A small factory or large commercial building needs a service entrance: one floor-standing **main section of a low voltage switchboard**. It takes the utility supply, lets an operator switch it by hand, clears overloads, short circuits and ground faults by itself, shows current, voltage and energy, and feeds the next section on its right. It stands indoors in a dry plant room. Nobody at the front may reach live parts or stand in the way of arc gas. OFF must take a padlock, but never while the contacts are still closed. With the supply isolated, the breaker must come out from the front while bus and cables stay in place.

The maker is a switchgear firm with sheet-metal, machining, welding, busbar and finishing shops. It has regular suppliers of castings, forgings, extrusions, plastic and rubber mouldings, stampings, springs, windings, electronics and standard hardware.

| Item | Target or limit |
|---|---|
| Volume | 1000 a year |
| Rating | 1600 A, 480Y/277 V, 60 Hz, four wires; bus rise at most 65 K |
| Fault | 50 kA, 105 kA peak, 3 cycles |
| Bus spacing (UL 891) | phases: 25.4 mm through air to each other and to earthed metal, 50.8 mm over surfaces to each other; neutral: 12.7 mm to earthed metal |
| Supply | four 600 kcmil cables per phase and neutral, in four 3½ in conduits from above |
| Frame, to match the line-up | 914.4 wide, 609.6 deep, 2324.1 mm high |
| Depth over everything | at most 730 mm |
| Next section's bus | 101.6 x 12.7 mm, 380.5 mm behind the front; phases 495.3, 342.9 and 190.5 mm high, neutral 647.7 mm |
| Mass | at most 500 kg |
| Handle | at most 150 N by one hand; grip below 2.0 m |
| Doors | open at least 90° |
| Openings in front, sides and roof | at most 12 mm wide |

The designer's answer:

**What 1600 A and 50 kA ask for**

At UL's usual 1.55 A/mm² for copper, 1600 A needs 1600 / 1.55 = 1032 mm². The next section's bus has 101.6 x 12.7 = 1290 mm², so I carry that section through: 1600 / 1290 = 1.24 A/mm².

The fault sets the supports. Two phases 152.4 mm apart push with 2 x 10⁻⁷ x 105,000² / 0.1524 = 14.5 kN/m. On the worst phase of three that is 0.87 x 14.5 x 0.85 m / 2 = 5.4 kN at each of a bus's two supports. This load would bend a 50 mm insulator.

**Layout: current runs down, hot air runs up**

Cables enter the roof and land on lugs 1631 mm up. Risers lead down to the breaker's upper terminals, then from its lower terminals to the through bus. The breaker sits at mid-height, with its handle pivot at 1277 mm. Instruments go above it in a steel box, which parts them from the cables.

| Choice | Taken | Alternative | Why it loses |
|---|---|---|---|
| Riser section | two 101.6 x 6.35 leaves, 12.7 apart | one 101.6 x 12.7 bar | same copper, but 229 mm of perimeter against 432 to shed heat |
| Phase pitch across | 152.4 mm | 127 mm | leaves 25.4 mm between bars, half the surface path required |
| Breaker mounting | fixed, on four studs | draw-out carriage | six sliding power contacts and racking gear, for a job done with the supply isolated |
| Closing | springs over centre | handle geared to the contacts | the operator's hand would set the speed of closing onto a fault |

**Holding the bus together**

Two glass-polyester ties join all four through buses, and a third joins the supply risers. The phase forces sum to nearly nothing inside the tie, so the insulators are spared most of the bending. Two combs hold the load risers and carry the current transformers. Bolted fillers keep each load riser's leaves apart, since the leaves attract each other.

**Contacts that must not blow open**

Each pole has fourteen 3 x 25 mm copper fingers in pairs: 1600 / 1050 mm² = 1.52 A/mm² in their full section. They open by 33.5 mm at the main tips. An arcing pair parts last and leaves its arc to ten steel plates.

At 105 kA peak the contacts try to lift. A laminated core behind each pole draws the fingers down; by estimate at most 19 N of lift per tip remains, against 22 N of spring. That margin is thin: before release the tip force must be worked out with wipe lost to play and wear, and stiffer springs fitted if it falls below the lift.

Gas leaves upward through 81 slots a pole, 81 x 2 x 19 = 3078 mm². Moulded hoods close the arc chambers toward the mechanism. If 5 bar filled the whole case plan, it would push with 0.5 x 442 x 386 = 85 kN. Eight M6 and six M8 screws share this, 6.1 kN each on average. The middle M8 on each pole wall takes about 0.5 x 154 x 189 = 14.6 kN; its insert's hold in the SMC is still to be calculated.

**A handle that tells the truth**

The handle turns 105° from RESET to ON. Crank, rod and slider swing a yoke; its four springs pass over centre and snap a toggle nearly straight. One crossbar moves all three poles. If contacts weld, the yoke's heels land on the closed crossbar and keep the handle from OFF. The padlock hasp has a key that enters the slider only at OFF. A magnet-held plunger trips the latch; sensors on the straps power the trip unit, so it needs no outside supply.

**One grid for frame and covers**

The rows of covers and doors follow a 38.1 mm pitch. The post is punched alike from both ends, so one part serves all four corners, 4000 a year. Two vents of 128 slots each give 128 x 50.8 x 6.35 = 413 cm² in and out. Lifting bars stand over the side rails. Their eyes pull 20.5 mm outside the four M10 bolts, and the rail's flange ends 16 mm inside them, so at 500 kg each bolt carries 1.23 x 36.5 / 16 = 2.8 kN.

**Pieces and processes at 1000 a year**

| Family | Material | Process | What it asks of the shape |
|---|---|---|---|
| Posts | steel DC01, 2.5 mm | punched and rolled from coil | constant section |
| Rails, channels, covers, doors | steel DC01, 1.5 and 2.5 mm | turret or laser, edges brushed, brake, powder | open folds, few hole sizes |
| Bus bars | copper ETP | sawn, drilled in jigs, tinned; risers and bonding jumper also bent, splice bars slotted | stock widths, shared four-hole pads |
| Barriers, combs, shutters | GPO-3 laminate | routed | flat outlines, rounded inside corners |
| Breaker base, cover, hoods, lid | SMC | compression moulded | draft, ribs, blended roots |
| Insulators, handle, escutcheon | BMC | compression moulded | draft, inserts or cores |
| Fingers, arc plates | copper, steel | blanked | one thickness |
| Side plates, yoke, end plate | S235 | laser; the first two also bent | pin holes reamed after cutting |
| Cradle, latch, links, pins | 42CrMo4 | laser or turned; pins, cradle tip and ramp hardened | plain profiles |

**Bought parts**

Fasteners, inserts, fuse holders, control transformer, terminals, lifting eyes, dial switches, lashing rope and the latch's needle roller are bought.

**Order of assembly**

1. Base, posts, rails, rear channels, insulators.
2. Load risers, through bus, combs, transformers, breaker seats.
3. The breaker on the bench; the latch's bite is set before its cover goes on.
4. Supply risers, neutral, lugs, ground bus, phase barriers and cable brace.
5. The breaker slides back onto its studs, its straps against the front of the risers. Door rails, lug barrier and terminal guard follow.
6. Instrument box, roof, doors, covers and side sheets.

To replace a breaker, the breaker doors' earth wires, lower door rail, terminal guard and neutral sensor leads come off first. Then the breaker is slung by its two eyes, its terminal and seat nuts are undone, and it is drawn forward.

**Check against the brief**

| Target | Verdict |
|---|---|
| 1600 A, 65 K | to be tested; the pivot leaves run at 1600 / 840 mm² = 1.9 A/mm² over a short length |
| 50 kA, arc gas away from the front | to be tested; the arc pressure is assumed |
| Bus spacing | open, met only at nominal size: 25.4 mm from the lowest phase to the floor-level side rails, 26 mm through air between phases, where a load riser slants past the next bus, and 50.8 mm over surfaces; the neutral clears the breaker seats by 13.5 mm. Bars can shift 0.5 mm in their 11 mm holes, and splice bars also cross these rails, so the rails must be notched under both, the load risers slanted flatter, and ties and combs grooved between phases |
| Supply cables | met: four ports per lug, four roof knockouts |
| Frame size, next section's bus | met: 914.4 x 609.6 x 2324.1 mm; bus 380.5 mm back, 190.5 to 647.7 mm high in steps of 152.4 |
| Depth | met: 654 mm from handle cap to rear screw heads |
| Mass | 373 kg by estimate; to be weighed |
| Handle effort | about 100 N by estimate; to be tested |
| Grip height | met: about 1.3 m |
| Doors | met: 108.6° |
| Openings, reach to live parts | met with the doors screwed shut: 6.35 mm slots keep out a 12 mm test finger |
| Clearing faults by itself; showing current, voltage, energy | not shown: sensors, trip unit and monitor are drawn, trip curves and firmware aren't; to be written, then tested |
| Padlocking, welded contacts | met by the geometry: a weld stops the slider 139 x (sin 10° - sin 6°) = 9.6 mm short of OFF, where the key can't enter; to be proved in the type test |
| Breaker out from the front | met, after the steps above |
| 1000 a year | not shown: the processes suit it, but hours per section must be set against the shops' capacity |

Between lugs and roof, a fault pushes the worst phase's cables with up to 0.87 x 14.5 x 0.58 m = 7.3 kN. Left loose, they would pass this on to the lugs, and a cable torn out would arc ahead of the breaker. So a 12.7 mm laminate brace lies 86 mm above the lugs, bolted to the cross channel behind them. Each of the 16 cables goes through its own 32 mm hole, in line with its port, and the forces between phases cancel in the plate.

The brace can't stop a cable that bows from pulling lengthwise. Above it, the installer therefore lashes the four cables from each conduit together every 150 mm, as far as they run side by side, with 10 mm nylon rope, which must come with the section but isn't in the model yet. Each lashing bears 0.87 x 2 x 10⁻⁷ x 26,250² / 0.027 x 0.15 = 0.67 kN. Before release the 50 kA test must be passed with all cables fitted, braced and lashed.

Two weak spots remain. The play of the pins and the give of the crossbar use up 0.7 to 1° of the main contacts' 2.7° wipe; this stays open until their tip force is known. Large sheets can't be tumbled, so brushing their cut edges to a 0.2 mm break costs a step of its own before coating.

design.py (build123d, millimetres) builds the pieces and their assembly, and ends with product, the parts list, where each made piece names the folder of its shop programs. Its other words: bodies: what moves as one, the first standing still; joins: how the copies of a body hold; joints: a tree, each at 0 in the pose drawn; stops: copies that meet at the end of a range; loops: pins that close a linkage; followers: pushed along until they touch; springs: their two ends; cables: drawn only; order: each copy with the way it comes from, and how far; show: about six seconds of the product at work; along: threaded on before the wire is fixed; yearly: how many are made in a year; spec: the ratings, loads, sizes and flows of such a product; drives: what moves each axis; tools: tool points with their payload; harnesses: wires and cables with their ends, holds and runs, cut to length. Part 1 of 9:

FILE: design.py
"""Low-voltage switchboard: 1600 A, 480Y/277 V main section with a fixed breaker and a circuit monitor."""

import math

from build123d import *


# Cabinet: x from its middle, y back from the face of the covers, z up from the floor.
# Sheets and plates too large or too limp to tumble have their cut edges brushed to a 0.2 break before coating
PITCH = 38.1
WIDTH = 24 * PITCH
DEPTH = 16 * PITCH
HEIGHT = 61 * PITCH
BASE_H, BASE_W, BASE_T = PITCH, 63.5, 3
SIDE_X, MID_Y, MID_Z = WIDTH / 2, DEPTH / 2, (HEIGHT + BASE_H) / 2
FRAME_T, SKIN_T = 2.5, 1.5  # 12 and 16 gauge
SCREW_D, SCREW_PITCH = 6, 1
TAP_DRILL, CLEAR, M10_CLEAR = 5, 7, 11
COVER_SLEEVE_D, COVER_SQUEEZE, COVER_HOLE, CLINCH_HOLE, INSERT_HOLE = 8, 0.4, 9, 8.7, 8.8
LONG_INSERT, M6_INSERT, M5_INSERT, M3_INSERT = (6, 10, 14), (6, 10, 8), (5, 8, 10), (3, 5, 6)  # thread, outside, length
PITCHES = {3: 0.5, 4: 0.7, 5: 0.8, 6: 1, 8: 1.25, 10: 1.5, 12: 1.75}
FLANGE_NUTS = {4: (7, 4.6, 10, 0.8), 6: (10, 6, 14.2, 1.1), 10: (15, 10, 21.8, 1.5)}  # across flats, height, flange, its edge

POST_FACE, POST_STEP, POST_REACH = 22.2, 19, 69.85
POST_SIDE, POST_RETURN = 76.2, 38.1
COVER_SCREW_X = 11 * PITCH
RAIL_SCREW_X = 10.5 * PITCH
RAIL_Y = POST_STEP + FRAME_T
RAIL_HALF, RAIL_FOOT_Y = 412, 44
BASE_SCREW_XS, ROOF_SCREW_XS = (-402, -152.4, 152.4, 402), (-304.8, 0, 304.8)
SIDE_RAIL_H, SIDE_RAIL_L = 2 * PITCH, DEPTH - 2 * POST_SIDE
SIDE_RAIL_X = SIDE_X - 22  # the line of its holes
SIDE_RAIL_PITCH, SIDE_BOLT_Y = 25.4, 127
FLOOR_LEVEL, BRACE_LEVEL, LOW_LEVEL, HIGH_LEVEL, LUG_LEVEL = (n * PITCH for n in (3, 21, 26, 34, 46))  # tops of the side rails
LEVELS = FLOOR_LEVEL, BRACE_LEVEL, LOW_LEVEL, HIGH_LEVEL, LUG_LEVEL, HEIGHT
SIDE_RAIL_SCREW_ZS = [top - n * PITCH for top in LEVELS for n in (1.5, 0.5)]
CHANNEL_H, CHANNEL_W, CHANNEL_L, CHANNEL_EDGE = 76.2, 50.8, 896, 14
SEAT_Y, LINE_SUPPORT_Y, BUS_SUPPORT_Y = (MID_Y + n * SIDE_RAIL_PITCH - CHANNEL_EDGE for n in (0.5, 6, 7))  # webs of the cross channels; the seats clear the neutral by the 1/2 in of UL 891
SIDE_SHEET_W, SIDE_SHEET_H = 526, 2218
SIDE_SCREW_Y, SIDE_SCREW_ZS = 57, (-985, -540, 0, 540, 985)
SECTION_BOLT_Y, SECTION_BOLT_Z = 32, 527
BASE_FOOT, ANCHOR_D, ANCHOR_X, ANCHOR_Y, ANCHOR_EDGE = PITCH, 19, 82, 140, 22
LIFTING_T, LIFTING_L = 6, 2 * SIDE_BOLT_Y + 40
CONDUIT_D, CONDUITS = 103, [(n * PITCH, 25) for n in (-6, -2, 2, 6)]  # knockouts for 3 1/2 in conduit, 30% full

# Front rows: lower edge and height, in pitches.
KICK_ROW, LOW_VENT_ROW, TALL_ROW, MIDDLE_ROW = (1, 2), (3, 4), (7, 8), (15, 6)
DOOR_ROW, SHORT_ROW, NAME_ROW, METER_ROW, TOP_VENT_ROW = (23, 17), (41, 3), (44, 2), (46, 10), (57, 4)
STRIP_ROWS = (21, 1), (22, 1), (40, 1), (56, 1)
REAR_ROWS = (1, 20), (21, 20), (41, 20)
COVER_W, SEAM = 863.6, 2
SLOT_L, SLOT_W, SLOT_PITCH, SLOT_ROW_PITCH, SLOT_ROWS = 50.8, 6.35, 56, 12.7, 11
SLOT_FIELDS = (-284, 4), (0, 5), (284, 4)  # middle, slots in a long row
TONGUE_T, DOOR_DROP = 6, 0.4
DOOR_DEPTH = RAIL_Y - TONGUE_T
SLEEVE_D, SLEEVE_L, M6_CLEAR = 12, RAIL_Y - SKIN_T, 6.6
HINGE_X, HINGE_Y, HINGE_D = COVER_W / 2 - 7.5, 8.7, 5
HINGE_T, HINGE_EAR, HINGE_NOSE, HINGE_FOOT = 2, SEAM / 2 + SKIN_T + 0.4, 5.2, 35.5
HINGE_COLLAR, PEG_D, PEG_H, PEG_STEP = HINGE_EAR + SEAM / 2 - DOOR_DROP, 5, 1.2, 9.5
METER_SEAM_X = -127
DOOR_SCREWS = [(PITCH, 23.5 * PITCH), (PITCH, 39.5 * PITCH)]
METER_DOOR_SCREWS = [(-3 * PITCH, 47.5 * PITCH), (-3 * PITCH, 54.5 * PITCH)]
FUSE_COVER_SCREWS = [(-5 * PITCH, 1765.3), (-5 * PITCH, 2120.9), *((-COVER_SCREW_X, z) for _, z in METER_DOOR_SCREWS)]
LEFT_KNOCKOUTS = [(-227, 1110 + 50.8 * k) for k in range(4)]
RIGHT_KNOCKOUTS = [(351, 926), (351, 1045)]
LEFT_KNOCKOUT_D, RIGHT_KNOCKOUT_D, KNOCKOUT_SHEAR = 30.5, 22.5, 1  # for 30 and 22 mm pilot devices; round, without the key notch
LEFT_SHIELD, RIGHT_SHIELD = (-114, 177), (121, 166)  # middle, rivet spacing
SHIELD_Z, SHIELD_RISE = 1418, 135
PLATE_T = 1
NAME_PLATE = (0, 45 * PITCH, 336, 54, 323, 5)  # x, z, width, height, spacing and size of the rivet holes
RATING_PLATE = (197, 1417, 156, 74, 147, 2.5)
LISTING_PLATE = (205, 1324, 64, 32, 55, 2.5)
POCKET_X, POCKET_Z, POCKET_RIVETS = -279.4, 1914, [(-75, 0), (75, 0), (-29, -73), (29, -73)]

# Instrument box
METER_Z = 51 * PITCH
BOX_HALF, BOX_BACK, BOX_H = 378, 208.5, 387
SHELF_LIP, SHELF_SCREW_YS, SHELF_SCREW_Z = 28, (60, 170), 177.8
BOX_SCREW_Z, MULLION_X = 2.5 * PITCH, -108
GROMMET_XS, GROMMET_Y, GROMMET_D, GROMMET_BORE = (-340, 340), 150, 30, 24
DIN_X, DIN_Z, DIN_L, DIN_SCREW_X = -250, 2040, 220, 100
SHORTING_X, SHORTING_Z, SHORTING_SCREW_X, SHORTING_EARTH_X, SHORTING_H = -240, 1855, 70, -56, 30
DATA_X, DATA_Z, DATA_SCREW_X, DATA_BLOCK = 338, 1985, 19, Vector(26, 28, 22)
TRANSFORMER_X, TRANSFORMER_Z, TRANSFORMER_SCREWS = -30, 1860, [(x, y) for x in (-32, 32) for y in (-45, 45)]
FUSE_W, FUSE_H, FUSE_SHOULDER, RAIL_TERMINAL_W, RAIL_TERMINAL_H, RAIL_TERMINAL_SHOULDER = 17.5, 78, 42, 8.2, 47.7, 31.5
STRIP_PITCH, STRIP_ROW, STRIP_FOOT, STRIP_FACE, TRANSFORMER_FACE = 16, 17, 4, 16, 78  # screw terminals between barriers
DEVICE_STUD_D = 4  # clinched flush, so that the box is smooth toward the supply cables
DEVICE_STUDS = [  # x, z, thickness under the nut
    *((DIN_X + side * DIN_SCREW_X, DIN_Z, 1) for side in (-1, 1)),
    *((SHORTING_X + side * SHORTING_SCREW_X, SHORTING_Z, STRIP_FOOT) for side in (-1, 1)),
    *((DATA_X + side * DATA_SCREW_X, DATA_Z, STRIP_FOOT) for side in (-1, 1)),
    *((TRANSFORMER_X + x, TRANSFORMER_Z + y, 2) for x, y in TRANSFORMER_SCREWS),
]

# Monitor: about its middle on the door's face, z toward the operator.
MONITOR_X = 4 * PITCH
BEZEL_W, BEZEL_H, BEZEL_T, RIM_W, RIM_H, RIM_T, RIM_WIDTH = 229, 305, 10, 200, 277, 19, 9
MONITOR_FACE, MONITOR_WALL = 5, 2.5
MONITOR_SCREWS = [(x, y) for x in (-89, 89) for y in (-127, 127)]
WINDOW_W, WINDOW_H, WINDOW_Y = 78, 21, 101
KEY_SIZE, KEY_X, MODE_KEY_YS, SELECT_KEY_YS = 16, 61, (68, -14), (37, 17)
KEY_WEB, KEY_GAP, SWITCH_H = 0.4, 0.4, 5
BOARD_T = 1.6
DISPLAY_Z, PROCESSOR_Z, MONITOR_BACK = -8, -88, -100
MONITOR_BOARD_SCREWS = [(x, y) for x in (-62, 62) for y in (-100, 100)]
DISPLAY_SCREWS = [*MONITOR_BOARD_SCREWS, (KEY_X - 14, 53), (KEY_X - 14, 1)]
METER_LAMPS, PHASE_LAMPS, MODE_LAMPS, SCALE_LAMPS = ([(x, y - 6.5 * k) for k in range(count)] for x, y, count in ((-69, 72, 16), (28, 76, 5), (28, 5, 5), (46, 104, 2)))
LAMPS, OVERLAY_T = METER_LAMPS + PHASE_LAMPS + MODE_LAMPS + SCALE_LAMPS, 0.25  # they shine through the overlay
CURRENT_INPUT, DATA_PORT, VOLTAGE_INPUT, POWER_INPUT = (15, -75), (-35, -75), (-25, 75), (28, 75)  # terminals at the back
RIBBON_AT = (-20, -30)

# Current transformers and neutral sensor: z up along the bar
CT_WINDOW, CT_WINDOW_R, CT_H = (104, 28), 3, 45
CT_COVER, CT_WINDING, CT_CORE_BUILD, CT_CORE_H = 3, 3.2, 8, 30
CT_TURNS, CT_WIRE_D, CT_LEAD_D = 320, 1.4, 3  # 1600/5; 0.23 T in the core at 15 VA
NEUTRAL_SENSOR_WIRE = 0.4
CT_FOOT_Y, CT_FOOT_T, CT_TERMINAL = 47, 8, Vector(35, 44, 34)
CT_INSERT = 4, 8, 10, 7.5  # thread, across flats, length, depth of the thread

# Bus
BAR_W, BAR_T, BAR_R, BAR_SLANT = 101.6, 6.35, 9.5, 60
POLE_PITCH = 152.4
POLES, NEUTRAL_X = (-POLE_PITCH, 0, POLE_PITCH), -2 * POLE_PITCH
PHASE_GAPS = [k * POLE_PITCH / 2 for k in (-3, -1, 1, 3)]
NEMA_PITCH, NEMA_HOLE, LAP = 44.45, 14.3, 88  # NEMA four-hole pad
INSULATOR_H, INSULATOR_D, INSULATOR_FLATS, INSULATOR_INSERT = 50, 44, 50, (10, 17, 21, 17.5)
BUS_Y = LINE_SUPPORT_Y - INSULATOR_H - 2 * BAR_T
BUS_HALF, SPLICE_X, BUS_PITCH = 425, 398, 4 * PITCH
SPLICE_L, SPLICE_T, EARTH_GAP = 174, 8, 26  # UL 891 asks 1 in to earthed metal
SPLICE_SPAN = 2 * (SIDE_X - SPLICE_X)
NEUTRAL_Z, *PHASE_ZS = (17 * PITCH - k * BUS_PITCH for k in range(4))
UPRIGHT_X, UPRIGHT_Y, UPRIGHT_SCREW_X = 228.6, BUS_Y + BAR_T + INSULATOR_H, 39
UPRIGHT_SCREW_ZS = FLOOR_LEVEL + PITCH / 2, BRACE_LEVEL + PITCH / 2
LINE_POST_Z, NEUTRAL_POST_Z = LUG_LEVEL + CHANNEL_H / 2, HIGH_LEVEL + CHANNEL_H / 2
SPACER_REACH, BAR_END, PAD_END = 160, 25, PITCH
FILLER_H, FILLER_Z = 30, 645
LUG_Z, BOND_Z, LINE_BEND_Z = LINE_POST_Z - SPACER_REACH, NEUTRAL_POST_Z + SPACER_REACH, 1500
LINK_HALF = 64
LUG_TANG, LUG_PORT, LUG_PORT_X, LUG_PORT_DROP, LUG_SCREW_D = 12.7, 25, 24, 27, 20
LUG_TIERS = (40, 76, 55), (76, 112, 97)  # from, to, height over the pad
GROUND_W, GROUND_Z = 50.8, HIGH_LEVEL + CHANNEL_H
GROUND_LUG_XS = [246 + 28 * k for k in range(5)]  # one for each conduit, and one for the grounding electrode
GROUND_BOLT_XS = [NEUTRAL_X - NEMA_PITCH / 2, NEUTRAL_X + NEMA_PITCH / 2, *GROUND_LUG_XS, SPLICE_X]
BRACE_T, BRACE_SCREWS = 12.7, [(side * SIDE_RAIL_X, MID_Y + k * SIDE_RAIL_PITCH) for side, k in ((-1, -3), (1, -3), (-1, 4), (1, 0))]
CABLE_HOLE, CABLE_BRACE_Z, CABLE_BRACE_XS = 32, LUG_LEVEL + CHANNEL_H, (GROUND_BOLT_XS[0], *POLES)  # a 600 kcmil cable is 27 across
JUMPER_W, JUMPER_REACH, JUMPER_RISE = 76.2, INSULATOR_H + GROUND_W / 2, BOND_Z - NEMA_PITCH / 2 - GROUND_Z - BAR_T
TAP_SCREW_D, TAP_Z, EARTH_TAP_X = 5, BRACE_LEVEL - 70, -370  # screws for the voltage leads and the earth wire
TAP_FUSE_L, TAP_FUSE_STEP, TAP_TANG = 58, 14, 2  # from its screw to its terminal; heights of terminal and tang
BRACE_SIDE, BRACE_TIE_XS, TIE_HOLE = CT_FOOT_Y + 8, (-330, *PHASE_GAPS), 10.2
RING_T, MOUNT_H = 0.8, 5.5
DOOR_STUDS, STUD_BOSS, STUD_L = [(-370, 1000), (370, 1000), (370, 2100)], 12, 22
LOOP_X, LOOP_Y, LOOP_Z, LOOP_ARCH = 330, 42, 2000, 55  # where the door holds the monitor's loop

# Barriers round the supply side, which stays live with the breaker off
LAMINATE_T, SLOT_PLAY, TAB_PLAY = 3, 0.2, 1
DOOR_RAIL_Z = sum(DOOR_ROW) * PITCH
LUG_BARRIER_Y, LUG_BARRIER_HALF, LUG_BARRIER_TOP = 65, 320, 1745
BARRIER_FOOT, BARRIER_TAB, RELIEF_D, RIVET_HOLE = 1389, 30, 7, 5
FRONT_TAB_ZS, REAR_TAB_ZS = (1600, 1700), (NEUTRAL_POST_Z, LINE_POST_Z)
BARRIER_RIVETS = [(x, DOOR_RAIL_Z + PITCH / 2) for x in (-285, -95, 95, 285)]
GUARD_HALF, GUARD_FOOT, GUARD_SCREWS = 236, 170, [(x, 198) for x in (-205, -100, 100, 205)]  # about the breaker's middle

# Breaker: x across, y up along the poles from its middle, z toward the operator from the back of its straps.
FLOOR_Z, BACK_Z, PLATE_Z = -28.7, -34.7, -50.7
BREAKER_Y = SEAT_Y + PLATE_Z
CASE_W, CASE_L, CHAMBER_L, CASE_WALL = 454, 414, 386, 6
SPLIT_Z, TOP_Z, BARRIER_X = 110, 222, 80
CASE_SCREWS = [(x, y) for x in (-236, 236) for y in (-175, -60, 60, 175)]
FLANGE_T, ARC_WALL_Y, ARC_WALL_T, ARC_WALL_PLAY, ARC_SLOT_W = 13, 70, 10, 0.6, 10
HOOD_SCREWS = [(x, y) for x in (-72, 72) for y in (ARC_WALL_Y, 189)]
WALL_SCREWS = [*HOOD_SCREWS, (-76, -189), (76, -189)]  # they hold the pole walls shut
WALL_SCREW_D, WALL_HOLE, WALL_POST_D, WALL_WELL_D, WALL_INSERT_Z = 8, 9, 25, 17.4, 90
WALL_INSERT = 11, 14, 17, 2  # knurl and flange: diameter and length of each
BARRIER_RIB_X, BARRIER_RIB_Y, BARRIER_RIB_L = (POLE_PITCH - LAMINATE_T - CASE_WALL) / 2 - 0.5, 208, 24  # from a pole's middle
CASE_DOWELS, DOWEL_D = [(-236, 0), (236, 0)], 6  # captive in blind holes
SEAT_BOLT_X, SEAT_BOLT_Y, SEAT_STUD_D, SEAT_STUD_L = 262, (HIGH_LEVEL - LOW_LEVEL) / 2, 10, 40
EYE_X, EYE_Z, EYE_D, EYE_HOLE, EYE_SHANK = 241, 55, 8, 8.5, 13  # over the breaker's centre of mass
M8_WASHER = 8.4, 16, 1.6  # bore, outside, thickness
SHUT_OFF = 3.5  # lean of the edges at which the halves of a mould shut
WALL_ROOT_R, RIB_ROOT_R, HOOD_ROOT_R, BOSS_ROOT_R = 2, 1.5, 1.25, 1  # inside corners of the mouldings
LID_T, LID_SEAT, LID_PLAY, VAULT_H = 5, 3, 0.2, 9
CHAMBER_W = 2 * (POLE_PITCH - BARRIER_X - CASE_WALL)
LID_W, LID_L, LID_Z, POLE_WALL_X = CHAMBER_W + 2 * LID_SEAT, CHAMBER_L + 5, SPLIT_Z - LID_T, BARRIER_X + CASE_WALL / 2
VAULT, VAULT_W, VAULT_L, VAULT_RIB_YS = (POLE_PITCH, 52), 114, 210, (-30, 10, 50)
HOOD_Y, HOOD_RIB_YS, HOOD_RIB_H, HOOD_SPINE_X, HOOD_SPINE_Y, HOOD_LEDGE = 56, (90, 115, 140, 168), 25, 14, 58, 4
MAST, MAST_D, MAST_TOP, LEAD_SLOT = (111, 10), 8, 170, (175, -188)
STRAP_T, STRAP_END, LOAD_STRAP_W = 2 * BAR_T, 295, 88.9  # the load strap leaves room for the ends of its sensor's core
PAD_Y = STRAP_END - LAP / 2
RISER_Y = BREAKER_Y + 2 * BAR_T  # both leaves lie behind the strap, so that the breaker comes off forward
STRAP_SCREW_X, END_SCREW_Y, LINE_SCREW_Y, LOAD_SCREW_Y = 36, 189, 82, -113
TERMINAL_SCREW_L, INSERT_BOSS_D, END_BOSS_D, FLOOR_RIB_YS = 55, 22, 15, (-87, -50, 115, 155)
CEILING_RIB_H, CEILING_RIB_YS, LEFT_RIB_YS = 20, (-140, -86, 58, 112, 155), (-40, 6)
COMPENSATOR, COMPENSATOR_Y, COMPENSATOR_TOP, COMPENSATOR_WALL = Vector(98, 56, 35), 5, 13, 3
BAFFLE_Y, BAFFLE_T, BAFFLE_PLAY = 199, 6, 0.4
VENT_Y, VENT_ROW_PITCH, VENT_SLOT, VENT_SLOT_PITCH, VENT_SLOTS = 52, 27, (2, 19), 3.5, (27, 3)  # over the strap; 30 cm2 a pole
SCREEN_W, SCREEN_H, SCREEN_RIVETS = 100, 79, [(x, VENT_Y + k * VENT_ROW_PITCH / 2) for x in (-44, 44) for k in (-1, 1)]
CASE_RIB_YS, LEAD_NOTCH_Y, LEAD_NOTCH = (-135, -100, -30, 30, 100, 135), -165, 6
PLUG_WINDOW, NEUTRAL_TERMINAL, TERMINAL_PITCH = (102.5, 27), (180, 22), 9.5
SENSOR_Y, SENSOR_W, SENSOR_L, SENSOR_WALL = -154.5, 126, 53, 1.5
SENSOR_H = STRAP_T - 2 * FLOOR_Z
CORE_W, CORE_LEG, CORE_END, CORE_T, CORE_Z = 121, 9, 13, 35, 26.5  # at ten times the rated current in all poles, coils hot: 1.4 T in the legs, 1.8 T in an end
COIL_X, COIL_Y, COIL_L, COIL_BUILD, FORMER_T, FORMER_L = 23, 21, 44, 6, 1, 94
CORE_LEDGES = [(side * (CORE_W - CORE_END) / 2, y) for side in (-1, 1) for y in (-COIL_Y, COIL_Y)]
SENSOR_COILS, TUNNEL_PLAY = [(x, y) for y in (-COIL_Y, COIL_Y) for x in (-COIL_X, COIL_X)], 0.8
SENSOR_TURNS, SENSOR_WIRE, RATED_AMPS = 4000, 0.224, 1600  # each of the four coils, which are in parallel
CONTACT_Y, ARCING_Y, TIP_L, TIP_T = 55, 85, 14, 3
FINGER_T, FINGER_H, FINGER_BACK, FINGER_PITCH = 3, 25, 10, 11  # 14 a pole, in pairs; the springs press each main tip with 22 to 24 N
FINGER_STRIP, FINGER_TAIL, FINGER_TAIL_H, FINGER_STOP_Y = 3.2, 35, 8, -30
COMB_START, COMB_NOTCH, COMB_END, COMB_ROOT, COMB_TIP, COMB_BACK, COMB_PLAY = 34, 58, 97, 15, -12, 6, 0.15
FINGER_XS = [k * FINGER_PITCH for k in range(-3, 4)]
SLIT_XS = sorted({x + side * FINGER_PITCH / 2 for x in FINGER_XS for side in (-1, 1)})
FIXED_CONTACT_W, ARCING_CONTACT_W = 32, 10
OPEN_ANGLE, MAIN_WIPE, ARCING_WIPE = 22, 2.7, 3.7  # the play of the pins and the give of trip bar and crossbar take 0.7 to 1 degree of the wipe
MECH_T, PIN_D, LINK_W = 3, 10, 20
PIN_PLAY, PIN_CHAMFER, PIN_TAIL, CROSS_PIN_D = 0.05, 0.5, 2, 3
CLIP_GROOVE_D, CLIP_GROOVE_W, CLIP_T, CLIP_PLAY = 8, 1.05, 1, 0.1  # DIN 6799 size 8
HOOK_GROOVE_DEPTH, HOOK_GROOVE_R, GRIP_RING_T = 0.6, 2, 1.2
CLEVIS_W, CLEVIS_H, CLEVIS_R, CLEVIS_SLOT, CLEVIS_SLIT, CLEVIS_LEAD_IN = 40, 38, 10, 35, 2, 0.5
CARRIER_HALF, CARRIER_TOP, CARRIER_T = 48.5, 33, 5  # its web bears the toggle's 2300 N
CARRIER_WEB = CARRIER_TOP - CARRIER_T
CROSSBAR_SIZE, CROSSBAR_Y, CROSSBAR_SCREW_X = 30, -7, 28
RIB_T, RIB_SCREW_YS = 12, (18, 72)
CONTACT_SPRING_Y, CONTACT_SPRING_D, CONTACT_SPRING_WIRE, CONTACT_SPRING_L = 88, 8, 1.2, 24
SPRING_SEAT, SHIELD_SHOULDER, FINGER_POCKET_D, SHIELD_PEG_X, SHIELD_PEG_D = CARRIER_WEB - 2, CARRIER_WEB - 1, 8.5, 24, 5
CHUTE_HALF, CHUTE_Y, CHUTE_L, ARC_PLATE_T = 52, 76, 74, 2
ARC_PLATE_ZS, TAB_YS, TAB_W = [30 + 8 * k for k in range(10)], (105, 137), 14
CHEEK_X, CHEEK_H, FOOT_SCREWS = 54, 182, [(67.5, y) for y in (3, -17, -112)]  # inside of the side plates
SHUTTER_X, SHUTTER_R, CROSSBAR_SWEEP = 75, 75, 68.5
CRADLE_T, CRADLE_BACK, RAMP_L, HUB_D, TOGGLE_STOP_D, TOGGLE_STOP_L = 6, 16, 30, 16, 8, 14
UPPER_LINK, LOWER_LINK, UPPER_GRIP, LOWER_GRIP = 51, 40, 12.4, 18.8  # lengths, and widths over each pair
YOKE_PIN_R, YOKE_WEB, YOKE_T, KNOB_R, KNOB_D, KNOB_W, KNOB_SCREW_X = 99, 109, 4, 139, 16, 30, 8
KNOB_FOOT_L, KNOB_FOOT_H, KNOB_NECK, KNOB_SHOULDER, KNOB_EDGE_R, KNOB_INSERT_HOLE = 24, 10.5, 11, 13.5, 3, 7.2
CRADLE_PLAY, YOKE_PLAY = 0.5, 1  # end play
YOKE_HALF, YOKE_SIDE, YOKE_BROW = CHEEK_X + MECH_T + YOKE_T + YOKE_PLAY / 2, 14, 20
YOKE_OFF, YOKE_BLOCKED, HEEL_REACH, HEEL_R, TRIP_ANGLE, RELEASE_ANGLE = 10, 6, 32.5, 5, 18, 12
MAIN_SPRING_XS, MAIN_SPRING_D, MAIN_SPRING_WIRE = (-42.5, -21.5, 21.5, 42.5), 20, 3.8
PADDLE_X, PADDLE_W, PADDLE_L, PADDLE_T = 88, 72, 49, 5
PADDLE_HUB_X, PADDLE_HUB_D, PADDLE_PIN_X, TRIP_BAR_END, JOURNAL_D = 66, 20, 73, 118, 14
LATCH_SPRING, LATCH_POCKET, LATCH_SPRING_D, LATCH_SPRING_WIRE = (96, -126), 14, 7, 0.7
RESET_X, RESET_T, RESET_NOSE_R, RESET_DISC_R, COLLAR_Z = PADDLE_X + PADDLE_W + 0.3, 6, 5, 26.5, 132.5
CRANK_R, CRANK_OFF, ROD_L, ROD_X = 63, -41, 55, -27
SLIDER_T, BUSH_D, SLIDER_GUIDES = 12, 12, [(-40, -30), (40, -30), (40, 5)]
KNOB_SLOT_W, SLIDER_LAP, SLIDER_RAIL_X, SLIDER_TAIL = 34, 5, -66, 115
SLIDER_STEP, SLIDER_STEP_R, SLIDER_TONGUE_T = (28, 61), 8, 5
BUSH_HOLE, CRANK_T, CRANK_STOP_W, SPIGOT_D, SHAFT_THREAD = BUSH_D + 0.2, 6, 10, 10, 12
SHAFT_D, SOCKET_DEPTH, HANDLE_PIN_D, HANDLE_PIN_L, HANDLE_PIN_Z = 20, 22, 8, 50, 5  # they bear 400 N at the grip
HANDLE_PIN_HOLE = HANDLE_PIN_D + 0.1
DRIVE_Z = TOP_Z + SLIDER_T
WAVE_HEIGHT, WAVE_T = 0.9, 0.3  # 1.8 high when free

# Trip actuator: z from the back of its frame
SEAT_SPRING_H = 3.6  # its screws set it against these springs, which take the reset lever's overtravel; 4.8 high when free
ACTUATOR, ACTUATOR_Z, ACTUATOR_GAP, ACTUATOR_STROKE = (155, -130), TOP_Z - CASE_WALL - SEAT_SPRING_H, 1, 9
ACTUATOR_W, ACTUATOR_L, ACTUATOR_LEG, ACTUATOR_SCREW_Y, END_PLATE_T = 52, 38, 49, 14, 5
MAGNET_D, MAGNET_T, POLE_PIECE_D, POLE_PIECE_L, POLE_FLANGE = 20, 2, 14, 15, 4
MAGNET_Z = -MECH_T - MAGNET_T
BOBBIN_TOP, BOBBIN_WALL, SKIRT_D = MAGNET_Z - POLE_FLANGE, 1.5, 25
BOBBIN_L = ACTUATOR_LEG + BOBBIN_TOP
TRIP_COIL_BORE, TRIP_COIL_D, TRIP_COIL_L, TRIP_COIL_TURNS, TRIP_COIL_WIRE = 17, 30, 23, 950, 0.315
TRIP_VOLTS, TRIP_COIL_OHMS = 24, 15.5
PLUNGER_D, PLUNGER_TIP_D, PLUNGER_TIP_R, COLLAR_D, COLLAR_T, EDGE_BREAK = POLE_PIECE_D - 0.2, 6, 2.5, 24, 2, 0.2
STOP_PIN_Z = ACTUATOR_STROKE + CROSS_PIN_D / 2 - ACTUATOR_LEG
FIRING_SPRING_D, FIRING_SPRING_WIRE = 20, 1.8
FIRING_SPRING_L = ACTUATOR_Z - ACTUATOR_LEG - END_PLATE_T - COLLAR_Z - COLLAR_T

# Breaker face
FACE_W, FACE_H, FACE_Y, FACE_WALL = 274, 299, 2, 3
FACE_Z = BREAKER_Y + 3
FIELD_Z = FACE_Z - 5
FACE_SCREWS = [(-50, 135), (50, 135), (-125.5, -102), (125.5, -102)]
HANDLE_AT, HANDLE_L, HANDLE_H, HUB_R = Vector(-73, 95.5), 197, 38, 33
HANDLE_CLEAR, PADLOCK_HOLE = 8, 10
HANDLE_OFF, HANDLE_RESET, HANDLE_TRIPPED, HANDLE_ON = 11, -26, 34, 79  # OFF from plumb, the others from OFF
HANDLE_Z, CAP_D = FIELD_Z + 0.5, 23
BUTTON, BUTTON_D, BUTTON_STROKE = (119, -128), 7, 9.5
BUTTON_GAP, BUTTON_FLANGE, BUTTON_SPRING_D, BUTTON_SPRING_WIRE = 1.5, 2, 12.4, 0.8  # it rests clear of the paddle
BUTTON_SPRING_L = FACE_Z - FACE_WALL - BUTTON_FLANGE - TOP_Z
HASP, HASP_W, HASP_STROKE = (-76, -94), 20, 20
HASP_KEY_Y, HASP_KEY_L, HASP_WELL = HASP_W / 2 + 3 * FRAME_T, 18, HASP_STROKE + 8
FACE_PLUGS = [(33, 118, 16), (50, 50, 13)]  # x, y, diameter
BLANK_AT = -121.5, -25
BLANK_SCREWS = [(BLANK_AT[0], BLANK_AT[1] + y) for y in (-16, 16)]
TRIP_X, TRIP_Y, TRIP_W, TRIP_H, TRIP_FACE, TRIP_WALL = 92.5, -2.5, 53, 205, FACE_Z - 1, 2.5
TRIP_SCREW, TRIP_SCREW_D = (TRIP_X, 93), 3
TRIP_TOE = TRIP_X, TRIP_Y - TRIP_H / 2 - 4
TRIP_BOARD, TRIP_BOARD_Z, TRIP_BOARD_SCREWS = (TRIP_X, -8), 238, [(76, 66), (109, 66), (76, -35), (109, -35)]
DIALS = [(TRIP_X + x, 44.5 - 19 * row) for row in range(4) for x in (-14.5, 9.5) if row != 1 or x < 0]
DIAL_START, DIAL_STEP, DIAL_TICKS, DIAL_SET = -50, 40, 8, 3
RATING_PLUG, AMMETER = (76.5, -75, 16, 50), (101, -75, 30, 50)  # x, y, width, height
MODULE_R, MODULE_WALL, MODULE_LIP, MODULE_SEAT_R, MODULE_PLAY = 3, 2, 0.5, 0.3, 0.1
SNAP_T, SNAP_BARB, SNAP_DEPTH, SNAP_MARGIN = MODULE_WALL - MODULE_LIP - MODULE_PLAY, 0.7, 10, 6
AMMETER_KEYS, LCD_Y = [(-5, -17), (5, -17)], 6
LCD_T, LCD_STRIP_Y, RATING_PIN_PITCH, RATING_PIN_D, RATING_SOCKET_H = 2.8, 18.5, 5.08, 0.6, 5

# Pins of the mechanism as (y, z) with the poles closed and the cradle latched
POLE_PIVOT, DRIVE_PIN = Vector(-50, 35), Vector(-5, 57)
YOKE_PIVOT, CRADLE_PIVOT, LATCH_PIVOT = Vector(-26, 95), Vector(25, 150), Vector(-88, 122)
TOGGLE_LEAN, TOGGLE_BEND = 10, 1.5  # it stops short of straight, so that the contact springs help to break it
LATCH_RISE, LATCH_BITE, LATCH_T, LEAD_IN = 35, 1.5, 10, 60
ROLLER_D, ROLLER_W, ROLLER_STUD_D, ROLLER_WASHER = 10, 6, 5, 0.5
LATCH_X = -(ROLLER_W + LATCH_T) / 2 - ROLLER_WASHER
STOP_BAR, STOP_BAR_SIZE, STOP_BAR_THREAD = Vector(-116, 150), 12, 12
LATCH_TAIL_TOP, LATCH_TAIL_H, SET_SCREW_D, SET_SCREW_L = 16, 8, 5, 25

# Wires, and the lines that their bundles follow
CT_WIRE, BOND_WIRE, LEAD = "AWG12 600 V grey", "AWG12 600 V green", "AWG22 PTFE"
CONTROL_WIRE, NEUTRAL_WIRE, EARTH_WIRE = (f"AWG14 600 V {colour}" for colour in ("grey", "white", "green"))
BREAKOUT_R, END_LENGTHS = 22, {"ferrule": 5, "ring M4": 11}
BRACE_Y, BRACE_Z = RISER_Y - BRACE_SIDE, BRACE_LEVEL + BRACE_T / 2
BRACE_WIRE_Y = BRACE_Y - 11
POST_X, WIREWAY_Y, WALL_X = FRAME_T + MOUNT_H + 8 - SIDE_X, 44, MOUNT_H + 5.5 - BOX_HALF
FEED_Z, FUSE_WIRE_Y, BLOCK_WIRE_Y = 2114, 182, 189
FUSE_OUTLET_Z = 2 * DIN_Z - FEED_Z
BLOCK_FEED_Z, BLOCK_OUTLET_Z = (SHORTING_Z + side * 57 for side in (-1, 1))
TRUNK_Y, TRUNK_Z, EXIT_X, EXIT_Z = BOX_BACK - MOUNT_H - 9, 1940, 270, 2060
SENSOR_LEAD_XS = [pole + LEAD_SLOT[0] - POLE_PITCH for pole in POLES]
SENSOR_LEAD_Z, LEAD_X, LEAD_Y, LEAD_Z = STRAP_T / 2 + COIL_Y, 200, 1 - CHAMBER_L / 2, SPLIT_Z + LEAD_NOTCH / 2

UP, DOWN, LEFT, RIGHT, FORE, AFT = (0, 0, 1), (0, 0, -1), (-1, 0, 0), (1, 0, 0), (0, -1, 0), (0, 1, 0)
STANDING, HANGING = (Align.CENTER, Align.CENTER, Align.MIN), (Align.CENTER, Align.CENTER, Align.MAX)


def turned(point, angle):
    return Vector(point).rotate(Axis.Z, angle)


def heading(way):
    return math.degrees(math.atan2(way.Y, way.X))


def knee(drive_pin):
    """Where the two links of the broken toggle meet, seen from the cradle."""
    span = LINK_PIN - drive_pin
    bend = math.acos((LOWER_LINK**2 + span.length**2 - UPPER_LINK**2) / (2 * LOWER_LINK * span.length))
    return drive_pin + turned((LOWER_LINK, 0), heading(span) + math.degrees(bend))


def crank_pin(handle):
    return HANDLE_AT + turned((CRANK_R, 0), CRANK_OFF + handle)


def slider_pin(handle):
    pin = crank_pin(handle)
    return Vector(ROD_X, pin.Y - math.sqrt(ROD_L**2 - (pin.X - ROD_X) ** 2))


def slider_travel(handle):
    return slider_pin(handle).Y - slider_pin(0).Y


def yoke_angle(handle):
    return math.degrees(math.asin(math.sin(math.radians(YOKE_OFF)) - slider_travel(handle) / KNOB_R))


def yoke_pin(handle):
    return YOKE_PIVOT + turned((0, YOKE_PIN_R), yoke_angle(handle))


def cradle_angle(handle):
    """How far the yoke pin has pressed the cradle down."""
    pin = yoke_pin(handle) - CRADLE_PIVOT
    return heading(pin) - heading(RAMP_WAY) - math.degrees(math.asin(RAMP_WAY.cross(RAMP_FOOT).Z / pin.length))


CLOSED_KNEE = DRIVE_PIN + turned((0, LOWER_LINK), TOGGLE_LEAN + TOGGLE_BEND)
LINK_PIN = CLOSED_KNEE + turned((0, UPPER_LINK), TOGGLE_LEAN - TOGGLE_BEND)
OPEN_DRIVE_PIN = POLE_PIVOT + turned(DRIVE_PIN - POLE_PIVOT, OPEN_ANGLE)
OPEN_KNEE = knee(OPEN_DRIVE_PIN)
TOGGLE_SWING = heading(CLOSED_KNEE - LINK_PIN) - heading(OPEN_KNEE - LINK_PIN)
TOGGLE_STOP = LINK_PIN + turned((24, (LINK_W + TOGGLE_STOP_D) / 2), heading(CLOSED_KNEE - LINK_PIN))
RAMP_FOOT = turned(yoke_pin(HANDLE_TRIPPED) - CRADLE_PIVOT, TRIP_ANGLE)  # the yoke pin's path on the cradle
RAMP_WAY = (yoke_pin(0) - CRADLE_PIVOT - RAMP_FOOT).normalized()
RESET_ANGLE = cradle_angle(HANDLE_RESET)
RESET_KNEE = knee(CRADLE_PIVOT + turned(OPEN_DRIVE_PIN - CRADLE_PIVOT, -RESET_ANGLE))
RESET_FOLD = heading(OPEN_KNEE - LINK_PIN) - heading(RESET_KNEE - LINK_PIN)  # the toggle folds so much further as the cradle overtravels
ROLLER = LATCH_PIVOT + (0, LATCH_RISE)
CRADLE_TIP = ROLLER - (LATCH_BITE, ROLLER_D / 2) - CRADLE_PIVOT
CRADLE_STOP = CRADLE_PIVOT + turned((HUB_D, 24), -TRIP_ANGLE)
CROSSBAR_HEEL = POLE_PIVOT + turned((CROSSBAR_Y - CROSSBAR_SIZE / 2, CARRIER_TOP + CROSSBAR_SIZE), OPEN_ANGLE)
FINGER_STOP = turned((FINGER_STOP_Y, (FINGER_TAIL_H + PIN_D) / 2), -MAIN_WIPE)
YOKE_HEEL = turned((-HEEL_REACH, POLE_PIVOT.Y + CARRIER_TOP + CROSSBAR_SIZE + HEEL_R - YOKE_PIVOT.Y), -YOKE_BLOCKED)
KNOB_Y = YOKE_PIVOT.X + turned((0, KNOB_R), YOKE_OFF).X
KNOB_SLOT = slider_travel(HANDLE_RESET) - KNOB_D / 2 - 3, slider_travel(HANDLE_ON) + KNOB_D / 2 + 3
MAIN_SPRING_WAY = yoke_pin(0) - OPEN_KNEE
HOOK_REACH = (PIN_D + MAIN_SPRING_WIRE) / 2 - HOOK_GROOVE_DEPTH
MAIN_SPRING_L = MAIN_SPRING_WAY.length + 2 * HOOK_REACH
RISER_OFFSET = BUS_Y - RISER_Y
RISER_SLANT = RISER_OFFSET / math.tan(math.radians(BAR_SLANT))

# One face of each bent bar as (y, z) from its first joint
LINE_PAD_Z, LOAD_PAD_Z = MID_Z + PAD_Y, MID_Z - PAD_Y
LINE_BEND, LOAD_BEND = LINE_BEND_Z - LINE_PAD_Z, BAR_W / 2 + 6
LOAD_DROPS = [z - LOAD_PAD_Z for z in PHASE_ZS]
LINE_RISER = [(RISER_OFFSET, LINE_POST_Z + BAR_END - LINE_PAD_Z), (RISER_OFFSET, LINE_BEND + RISER_SLANT), (0, LINE_BEND), (0, -PAD_END)]
FILLER_ZS = [[FILLER_Z - k * BUS_PITCH for k in range(phase + 1)] for phase in range(3)]
LOAD_RISERS = [[(0, PAD_END), (0, z + LOAD_BEND + RISER_SLANT), (RISER_OFFSET, z + LOAD_BEND), (RISER_OFFSET, z - BAR_W / 2)] for z in LOAD_DROPS]
JUMPER = [(-JUMPER_REACH, JUMPER_RISE + 22), (-JUMPER_REACH, 0), (GROUND_W / 2, 0)]


# Shared sketches and features


def outline(*corners):
    """A polygon; a corner's third number is its radius."""
    corners = [tuple(corner) for corner in corners]
    with BuildSketch(mode=Mode.PRIVATE) as sketch:
        Polygon(*(corner[:2] for corner in corners), align=None)
        for corner in corners:
            if len(corner) > 2 and corner[2]:
                fillet(sketch.vertices().sort_by_distance((*corner[:2], 0))[0], corner[2])
    face = sketch.face()
    return face if face.normal_at().Z > 0 else -face


def folded(line, t, r=None):
    """The section of sheet t thick whose face follows the line, with the metal on its left and inside radius r."""
    r, line = r or t, [Vector(point) for point in line]
    ways = [(b - a).normalized() for a, b in zip(line, line[1:])]
    near, far = [], []
    for point, before, after in zip(line, [ways[0], *ways], [*ways, ways[-1]]):
        other = point + turned(before + after, 90) * (t / (1 + before.dot(after)))
        turn = before.cross(after).Z
        radii = (0, 0) if abs(turn) < 1e-6 else (r + t, r) if turn > 0 else (r, r + t)
        near.append((point.X, point.Y, radii[0]))
        far.append((other.X, other.Y, radii[1]))
    return outline(*near, *reversed(far))


def channel(width, leg, t):
    """A channel's section, its back on the x axis and its legs hanging."""
    return folded([(width / 2, -leg), (width / 2, 0), (-width / 2, 0), (-width / 2, -leg)], t)


def fold_pan(width, height, depth, t, ends=True):
    """A pan with its face on z = 0, flanged backward along top and bottom and, with ends, at both sides."""
    extrude(Plane.YZ * channel(height, depth, t), width / 2 - 2 * t * ends, both=True)
    if ends:
        extrude(Plane.XZ * channel(width, depth, t), height / 2 - 2 * t, both=True)


def holes(points, d, depth, plane=Plane.XY):
    """Holes square to a plane, to that depth on both sides of it."""
    with Locations(plane), Locations(*points):
        Cylinder(d / 2, 2 * depth, mode=Mode.SUBTRACT)


def drafted(at, width, length, radius, z0, z1, draft=1, mode=Mode.ADD, blend=0):
    """A moulded block or pocket that has its size at z0 and narrows toward z1, where its edges may be blended."""
    with BuildPart(mode=Mode.PRIVATE) as block:
        with BuildSketch() as plan:
            Rectangle(width, length)
            if radius:
                fillet(plan.vertices(), radius)
        extrude(amount=abs(z1 - z0), taper=draft)
        if blend:
            fillet(block.edges().group_by(Axis.Z)[-1], blend)
    add(Plane((*at, z0), RIGHT, UP if z1 > z0 else DOWN) * block.part, mode=mode)


def footed_bosses(points, d, z0, z1, draft=1):
    """Posts that are blended into the floor at z0, and d across at their tip, z1."""
    root = d / 2 + (z1 - z0) * math.tan(math.radians(draft))
    toe = root + 2 * BOSS_ROOT_R
    with BuildPart(mode=Mode.PRIVATE) as post:
        revolve(Plane.XZ * outline((0, z0 - 1), (toe, z0 - 1), (toe, z0), (root, z0, BOSS_ROOT_R), (d / 2, z1), (0, z1)), Axis.Z)
    with Locations(*points):
        add(post.part)


def bosses(points, d, z0, z1, draft=1, mode=Mode.ADD):
    """Moulded posts or cores that rise from z0 and are d across at their tip, z1."""
    with Locations(Plane.XY.offset(min(z0, z1))), Locations(*points):
        root = d / 2 + abs(z1 - z0) * math.tan(math.radians(draft))
        Cone(*((root, d / 2) if z1 > z0 else (d / 2, root)), abs(z1 - z0), align=STANDING, mode=mode)


def blend_corners(z, radius):
    """Rounds a moulding's inside corners at this level: the edges with plastic on three sides of four."""
    body, level = solid(), edges().filter_by_position(Axis.Z, *both(0.01, z)).filter_by(Plane.XY)
    sides = grid(both(0.1), both(0.1))
    fillet([edge for edge in level if sum(body.is_inside(edge @ 0.5 + turned(edge % 0.5, 90) * out + (0, 0, up)) for out, up in sides) == 3], radius)


def blend_roots(radius):
    """Rounds the sharp inside corners that the last feature has made."""
    sides = {edge: [] for edge in edges(Select.LAST)}
    for face in faces():
        for edge in face.edges():
            if edge in sides:
                sides[edge].append((face.normal_at(edge @ 0.5), edge % 0.5))
    roots = [edge for edge, pair in sides.items() if pair[0][0].cross(pair[-1][0]).dot(pair[0][1]) < -0.3]
    fillet(sorted(roots, key=lambda edge: tuple(edge @ 0.5)), radius)


def cored(points, d, mouth, tip):
    """Moulded holes that are d across at half their depth."""
    bosses(points, d - abs(tip - mouth) * math.tan(math.radians(0.5)), mouth, tip, 0.5, Mode.SUBTRACT)


def half_shear(shape, h, t, plane=Plane.XY):
    """Pushes a patch of the sheet that lies under the plane down by h, without parting it."""
    extrude(plane.offset(-t) * shape, -h)
    extrude(plane * shape, -h, mode=Mode.SUBTRACT)


def grid(xs, ys):
    return [(x, y) for x in xs for y in ys]


def both(size, about=0):
    return about - size, about + size


def nema_pad(x, y):
    return grid(both(NEMA_PITCH / 2, x), both(NEMA_PITCH / 2, y))


def row_z(row):
    return (row[0] + row[1] / 2) * PITCH

def row_screws(row):
    """A cover's screws, about its middle."""
    end = (row[1] - 1) / 2 * PITCH
    return grid(both(COVER_SCREW_X), sorted({*both(end), *(both(3.5 * PITCH) if row in REAR_ROWS else ())}))


def hinge_rows(row):
    """The lower and the upper edge of a door's row, each with the way out of the row."""
    return (row[0] * PITCH, -1), (sum(row) * PITCH, 1)


def plate_rivets(plate):
    return grid(both(plate[4] / 2, plate[0]), [plate[1]])


def shield_rivets(shield):
    return grid(both(shield[1] / 2, shield[0]), both(SHIELD_RISE / 2, SHIELD_Z))


# Frame


def make_side_base():
    """Channel under each side; its top folds down over both ends."""
    with BuildPart() as part:
        section = folded([(BASE_W, BASE_H), (0, BASE_H), (0, 0), (BASE_FOOT, 0)], BASE_T)
        extrude(Plane.XZ * section, MID_Y - 2 * BASE_T, both=True)
        extrude(Plane.YZ.offset(2 * BASE_T) * Pos(0, BASE_H) * channel(DEPTH, BASE_H - 4, BASE_T), BASE_W - 2 * BASE_T)
        top = Plane.XY.offset(BASE_H)
        holes(grid([SIDE_X - SIDE_RAIL_X], both(SIDE_BOLT_Y)), M10_CLEAR, BASE_T, top)
        holes(grid([SIDE_X - BASE_SCREW_XS[-1]], both(MID_Y - RAIL_FOOT_Y)), SCREW_D, BASE_T, top)
    return part.part


def make_anchor_plate():
    """Welded along a side base's foot, it reaches in to where a drill and a socket get at the floor anchor."""
    side = (BASE_FOOT, 2 * PITCH), (ANCHOR_X + ANCHOR_EDGE, ANCHOR_EDGE, 10)
    with BuildPart() as part:
        extrude(outline(*side, *((x, -y, *radius) for x, y, *radius in reversed(side))), LIFTING_T)
        holes([(ANCHOR_X, 0)], ANCHOR_D, LIFTING_T)
    return part.part


def make_front_base():
    with BuildPart() as part:
        section = folded([(BASE_W, BASE_H), (0, BASE_H), (0, 0), (BASE_FOOT, 0)], BASE_T)
        extrude(Plane.YZ * section, SIDE_X - BASE_W - 0.7, both=True)
        holes(grid(BASE_SCREW_XS[1:3], [RAIL_FOOT_Y]), SCREW_D, BASE_T, Plane.XY.offset(BASE_H))
    return part.part


def make_corner_post():
    """Stepped so that the covers lie flush; punched alike from both ends, it serves all four corners."""
    rows = [(k + 0.5) * PITCH for k in range(-30, 30)]
    hinges = [(z + way * PITCH / 2, way) for row in (DOOR_ROW, METER_ROW) for z, way in hinge_rows(row)]
    columns = [  # x, y, heights that are tapped
        (COVER_SCREW_X, POST_STEP, [MID_Z + z for z in rows]),
        (RAIL_SCREW_X, POST_STEP, [HEIGHT - PITCH / 2, *(z for _, z in DOOR_SCREWS), *both(BOX_SCREW_Z, METER_Z), *(z for z, _ in hinges)]),
        (SIDE_RAIL_X, POST_SIDE, SIDE_RAIL_SCREW_ZS),
    ]
    with BuildPart() as part:
        line = [(POST_RETURN, POST_SIDE), (0, POST_SIDE), (0, 0), (POST_FACE, 0), (POST_FACE, POST_STEP), (POST_REACH, POST_STEP)]
        extrude(folded(line, FRAME_T), HEIGHT - MID_Z, both=True)
        for x, y, heights in columns:
            tapped = [z for z in rows if any(math.isclose(abs(z), abs(height - MID_Z)) for height in heights)]
            for d, zs in ((SCREW_D, tapped), (TAP_DRILL, [z for z in rows if z not in tapped])):
                if zs:
                    holes(grid([SIDE_X - x], zs), d, FRAME_T, Plane.XZ.offset(-y))
        pegs = [peg for z, way in hinges for peg in both(z + way * PEG_STEP - MID_Z)]
        holes(grid([SIDE_X - RAIL_SCREW_X], pegs), PEG_D + 0.2, FRAME_T, Plane.XZ.offset(-POST_STEP))  # for the hinge brackets' pegs
        holes(grid([SIDE_SCREW_Y], SIDE_SCREW_ZS), SCREW_D, FRAME_T, Plane.YZ)
        holes(grid([SECTION_BOLT_Y], both(SECTION_BOLT_Z)), 9, FRAME_T, Plane.YZ)
    return part.part


def make_side_rail():
    line = SIDE_RAIL_X - SIDE_X
    row = [k * SIDE_RAIL_PITCH for k in (*range(-8, 9), *both(0.5), *both(1.5)) if abs(k) != round(SIDE_BOLT_Y / SIDE_RAIL_PITCH)]
    with BuildPart() as part:
        fold_pan(SIDE_RAIL_L, SIDE_RAIL_H, POST_RETURN, FRAME_T)
        holes(grid(row, [line]), SCREW_D, SIDE_RAIL_H, Plane.XZ)
        holes(grid(both(SIDE_BOLT_Y), [line]), M10_CLEAR, SIDE_RAIL_H, Plane.XZ)
        holes(grid(both(PITCH / 2), [line]), CLEAR, SIDE_RAIL_L, Plane.YZ)
    return part.part


def make_cross_rail():
    """Angle between two posts; the door screws go into nuts clinched in it."""
    with BuildPart() as part:
        extrude(Plane.YZ * folded([(0, PITCH), (0, 0), (PITCH, 0)], FRAME_T), RAIL_HALF, both=True)
        holes(grid(both(RAIL_SCREW_X), [PITCH / 2]), CLEAR, FRAME_T, Plane.XZ)
        holes(grid(both(DOOR_SCREWS[0][0]), [PITCH / 2]), CLINCH_HOLE, FRAME_T, Plane.XZ)
        holes(grid(BASE_SCREW_XS, [RAIL_FOOT_Y - RAIL_Y]), CLEAR, FRAME_T)
        holes(grid(ROOF_SCREW_XS, [RAIL_FOOT_Y - RAIL_Y]), SCREW_D, FRAME_T)
    return part.part


def make_cross_channel():
    """Punched for each of its uses: breaker seat, insulators, uprights, barriers, cable brace and ground bus."""
    with BuildPart() as part:
        fold_pan(CHANNEL_L, CHANNEL_H, CHANNEL_W, FRAME_T, ends=False)
        holes(grid([*POLES, *both(NEUTRAL_X)], [0]), M10_CLEAR, FRAME_T)
        holes(grid(both(SEAT_BOLT_X), [0]), SEAT_STUD_D, FRAME_T)
        holes(grid([*both(UPRIGHT_SCREW_X, UPRIGHT_X), *both(UPRIGHT_SCREW_X, -UPRIGHT_X)], [-PITCH / 2]), SCREW_D, FRAME_T)
        holes(grid(both(SIDE_RAIL_X), [-CHANNEL_EDGE, -CHANNEL_EDGE - SIDE_RAIL_PITCH]), CLEAR, FRAME_T, Plane.XZ.offset(CHANNEL_H / 2))
        holes(grid([-SPLICE_X, *GROUND_BOLT_XS, *POLES], [-GROUND_W / 2]), M10_CLEAR, FRAME_T, Plane.XZ.offset(-CHANNEL_H / 2))
        holes([(EARTH_TAP_X, -GROUND_W / 2)], CLEAR, FRAME_T, Plane.XZ.offset(-CHANNEL_H / 2))
        with Locations(*grid(PHASE_GAPS, [0])):
            Box(LAMINATE_T + 2 * SLOT_PLAY, BARRIER_TAB + 2 * TAB_PLAY, FRAME_T, align=HANGING, mode=Mode.SUBTRACT)
    return part.part


def make_bus_upright():
    depth, crown, brim = BUS_SUPPORT_Y - UPRIGHT_Y - FRAME_T, 25.4, UPRIGHT_SCREW_X + 11
    half = (UPRIGHT_SCREW_ZS[1] - UPRIGHT_SCREW_ZS[0]) / 2
    with BuildPart() as part:
        hat = folded([(-brim, depth), (-crown, depth), (-crown, 0), (crown, 0), (crown, depth), (brim, depth)], FRAME_T)
        extrude(hat, half + 15, both=True)
        holes(grid(both(UPRIGHT_SCREW_X), both(half)), CLEAR, FRAME_T, Plane.XZ.offset(-depth))
        holes([(0, z - sum(UPRIGHT_SCREW_ZS) / 2) for z in (NEUTRAL_Z, *PHASE_ZS)], M10_CLEAR, FRAME_T, Plane.XZ)
    return part.part


def make_lifting_bar():
    """Its eye stands over the side rail's web, for a plumb pull from a spreader."""
    side = SIDE_RAIL_X - SIDE_X - SKIN_T
    with BuildPart() as part:
        extrude(Plane.XZ * folded([(side, 62), (side, 0), (30, 0)], LIFTING_T), LIFTING_L / 2, both=True)
        holes(grid([0], both(SIDE_BOLT_Y)), M10_CLEAR, LIFTING_T)
        holes([(0, 39)], 20, 40, Plane.YZ)
    return part.part


def make_backing_bar():
    """Under the side rail's flange, it leads the lifting bolts' pull into the web."""
    with BuildPart() as part:
        Box(32, LIFTING_L, LIFTING_T, align=HANGING)
        holes(grid([0], both(SIDE_BOLT_Y)), M10_CLEAR, LIFTING_T)
    return part.part


# Covers and doors


def knockouts(points, d):
    with BuildSketch(mode=Mode.PRIVATE) as sketch, Locations(*points):
        Circle(d / 2)
    return sketch.sketch


def make_side_sheet():
    with BuildPart() as part:
        with BuildSketch():
            RectangleRounded(SIDE_SHEET_W, SIDE_SHEET_H, 2)
        extrude(amount=SKIN_T)
        holes(grid(both(MID_Y - SIDE_SCREW_Y), SIDE_SCREW_ZS), CLEAR, SKIN_T)
    return part.part


def make_roof(formed=True):
    with BuildPart() as part:
        Box(WIDTH, DEPTH, SKIN_T, align=STANDING)
        holes(grid(ROOF_SCREW_XS, both(MID_Y - RAIL_FOOT_Y)), CLEAR, SKIN_T)
        holes(grid(both(SIDE_RAIL_X), both(SIDE_BOLT_Y)), M10_CLEAR, SKIN_T)
        if formed:
            half_shear(knockouts(CONDUITS, CONDUIT_D), KNOCKOUT_SHEAR, SKIN_T, Plane.XY.offset(SKIN_T))
    return part.part


def make_cover(row):
    """A plain cover across the whole width."""
    with BuildPart() as part:
        fold_pan(COVER_W, row[1] * PITCH - SEAM, POST_STEP, SKIN_T, ends=row in REAR_ROWS)
        holes(row_screws(row), COVER_HOLE, SKIN_T)
    return part.part


def clear_hinge_pins(row):
    """Notches the ends of a strip's flanges, so that it comes off past the doors' pins."""
    with Locations(*((x, 0, HINGE_NOSE - HINGE_Y) for x in both(COVER_W / 2))):
        Box(COVER_W - 2 * (HINGE_X - HINGE_NOSE), row[1] * PITCH, POST_STEP, align=HANGING, mode=Mode.SUBTRACT)
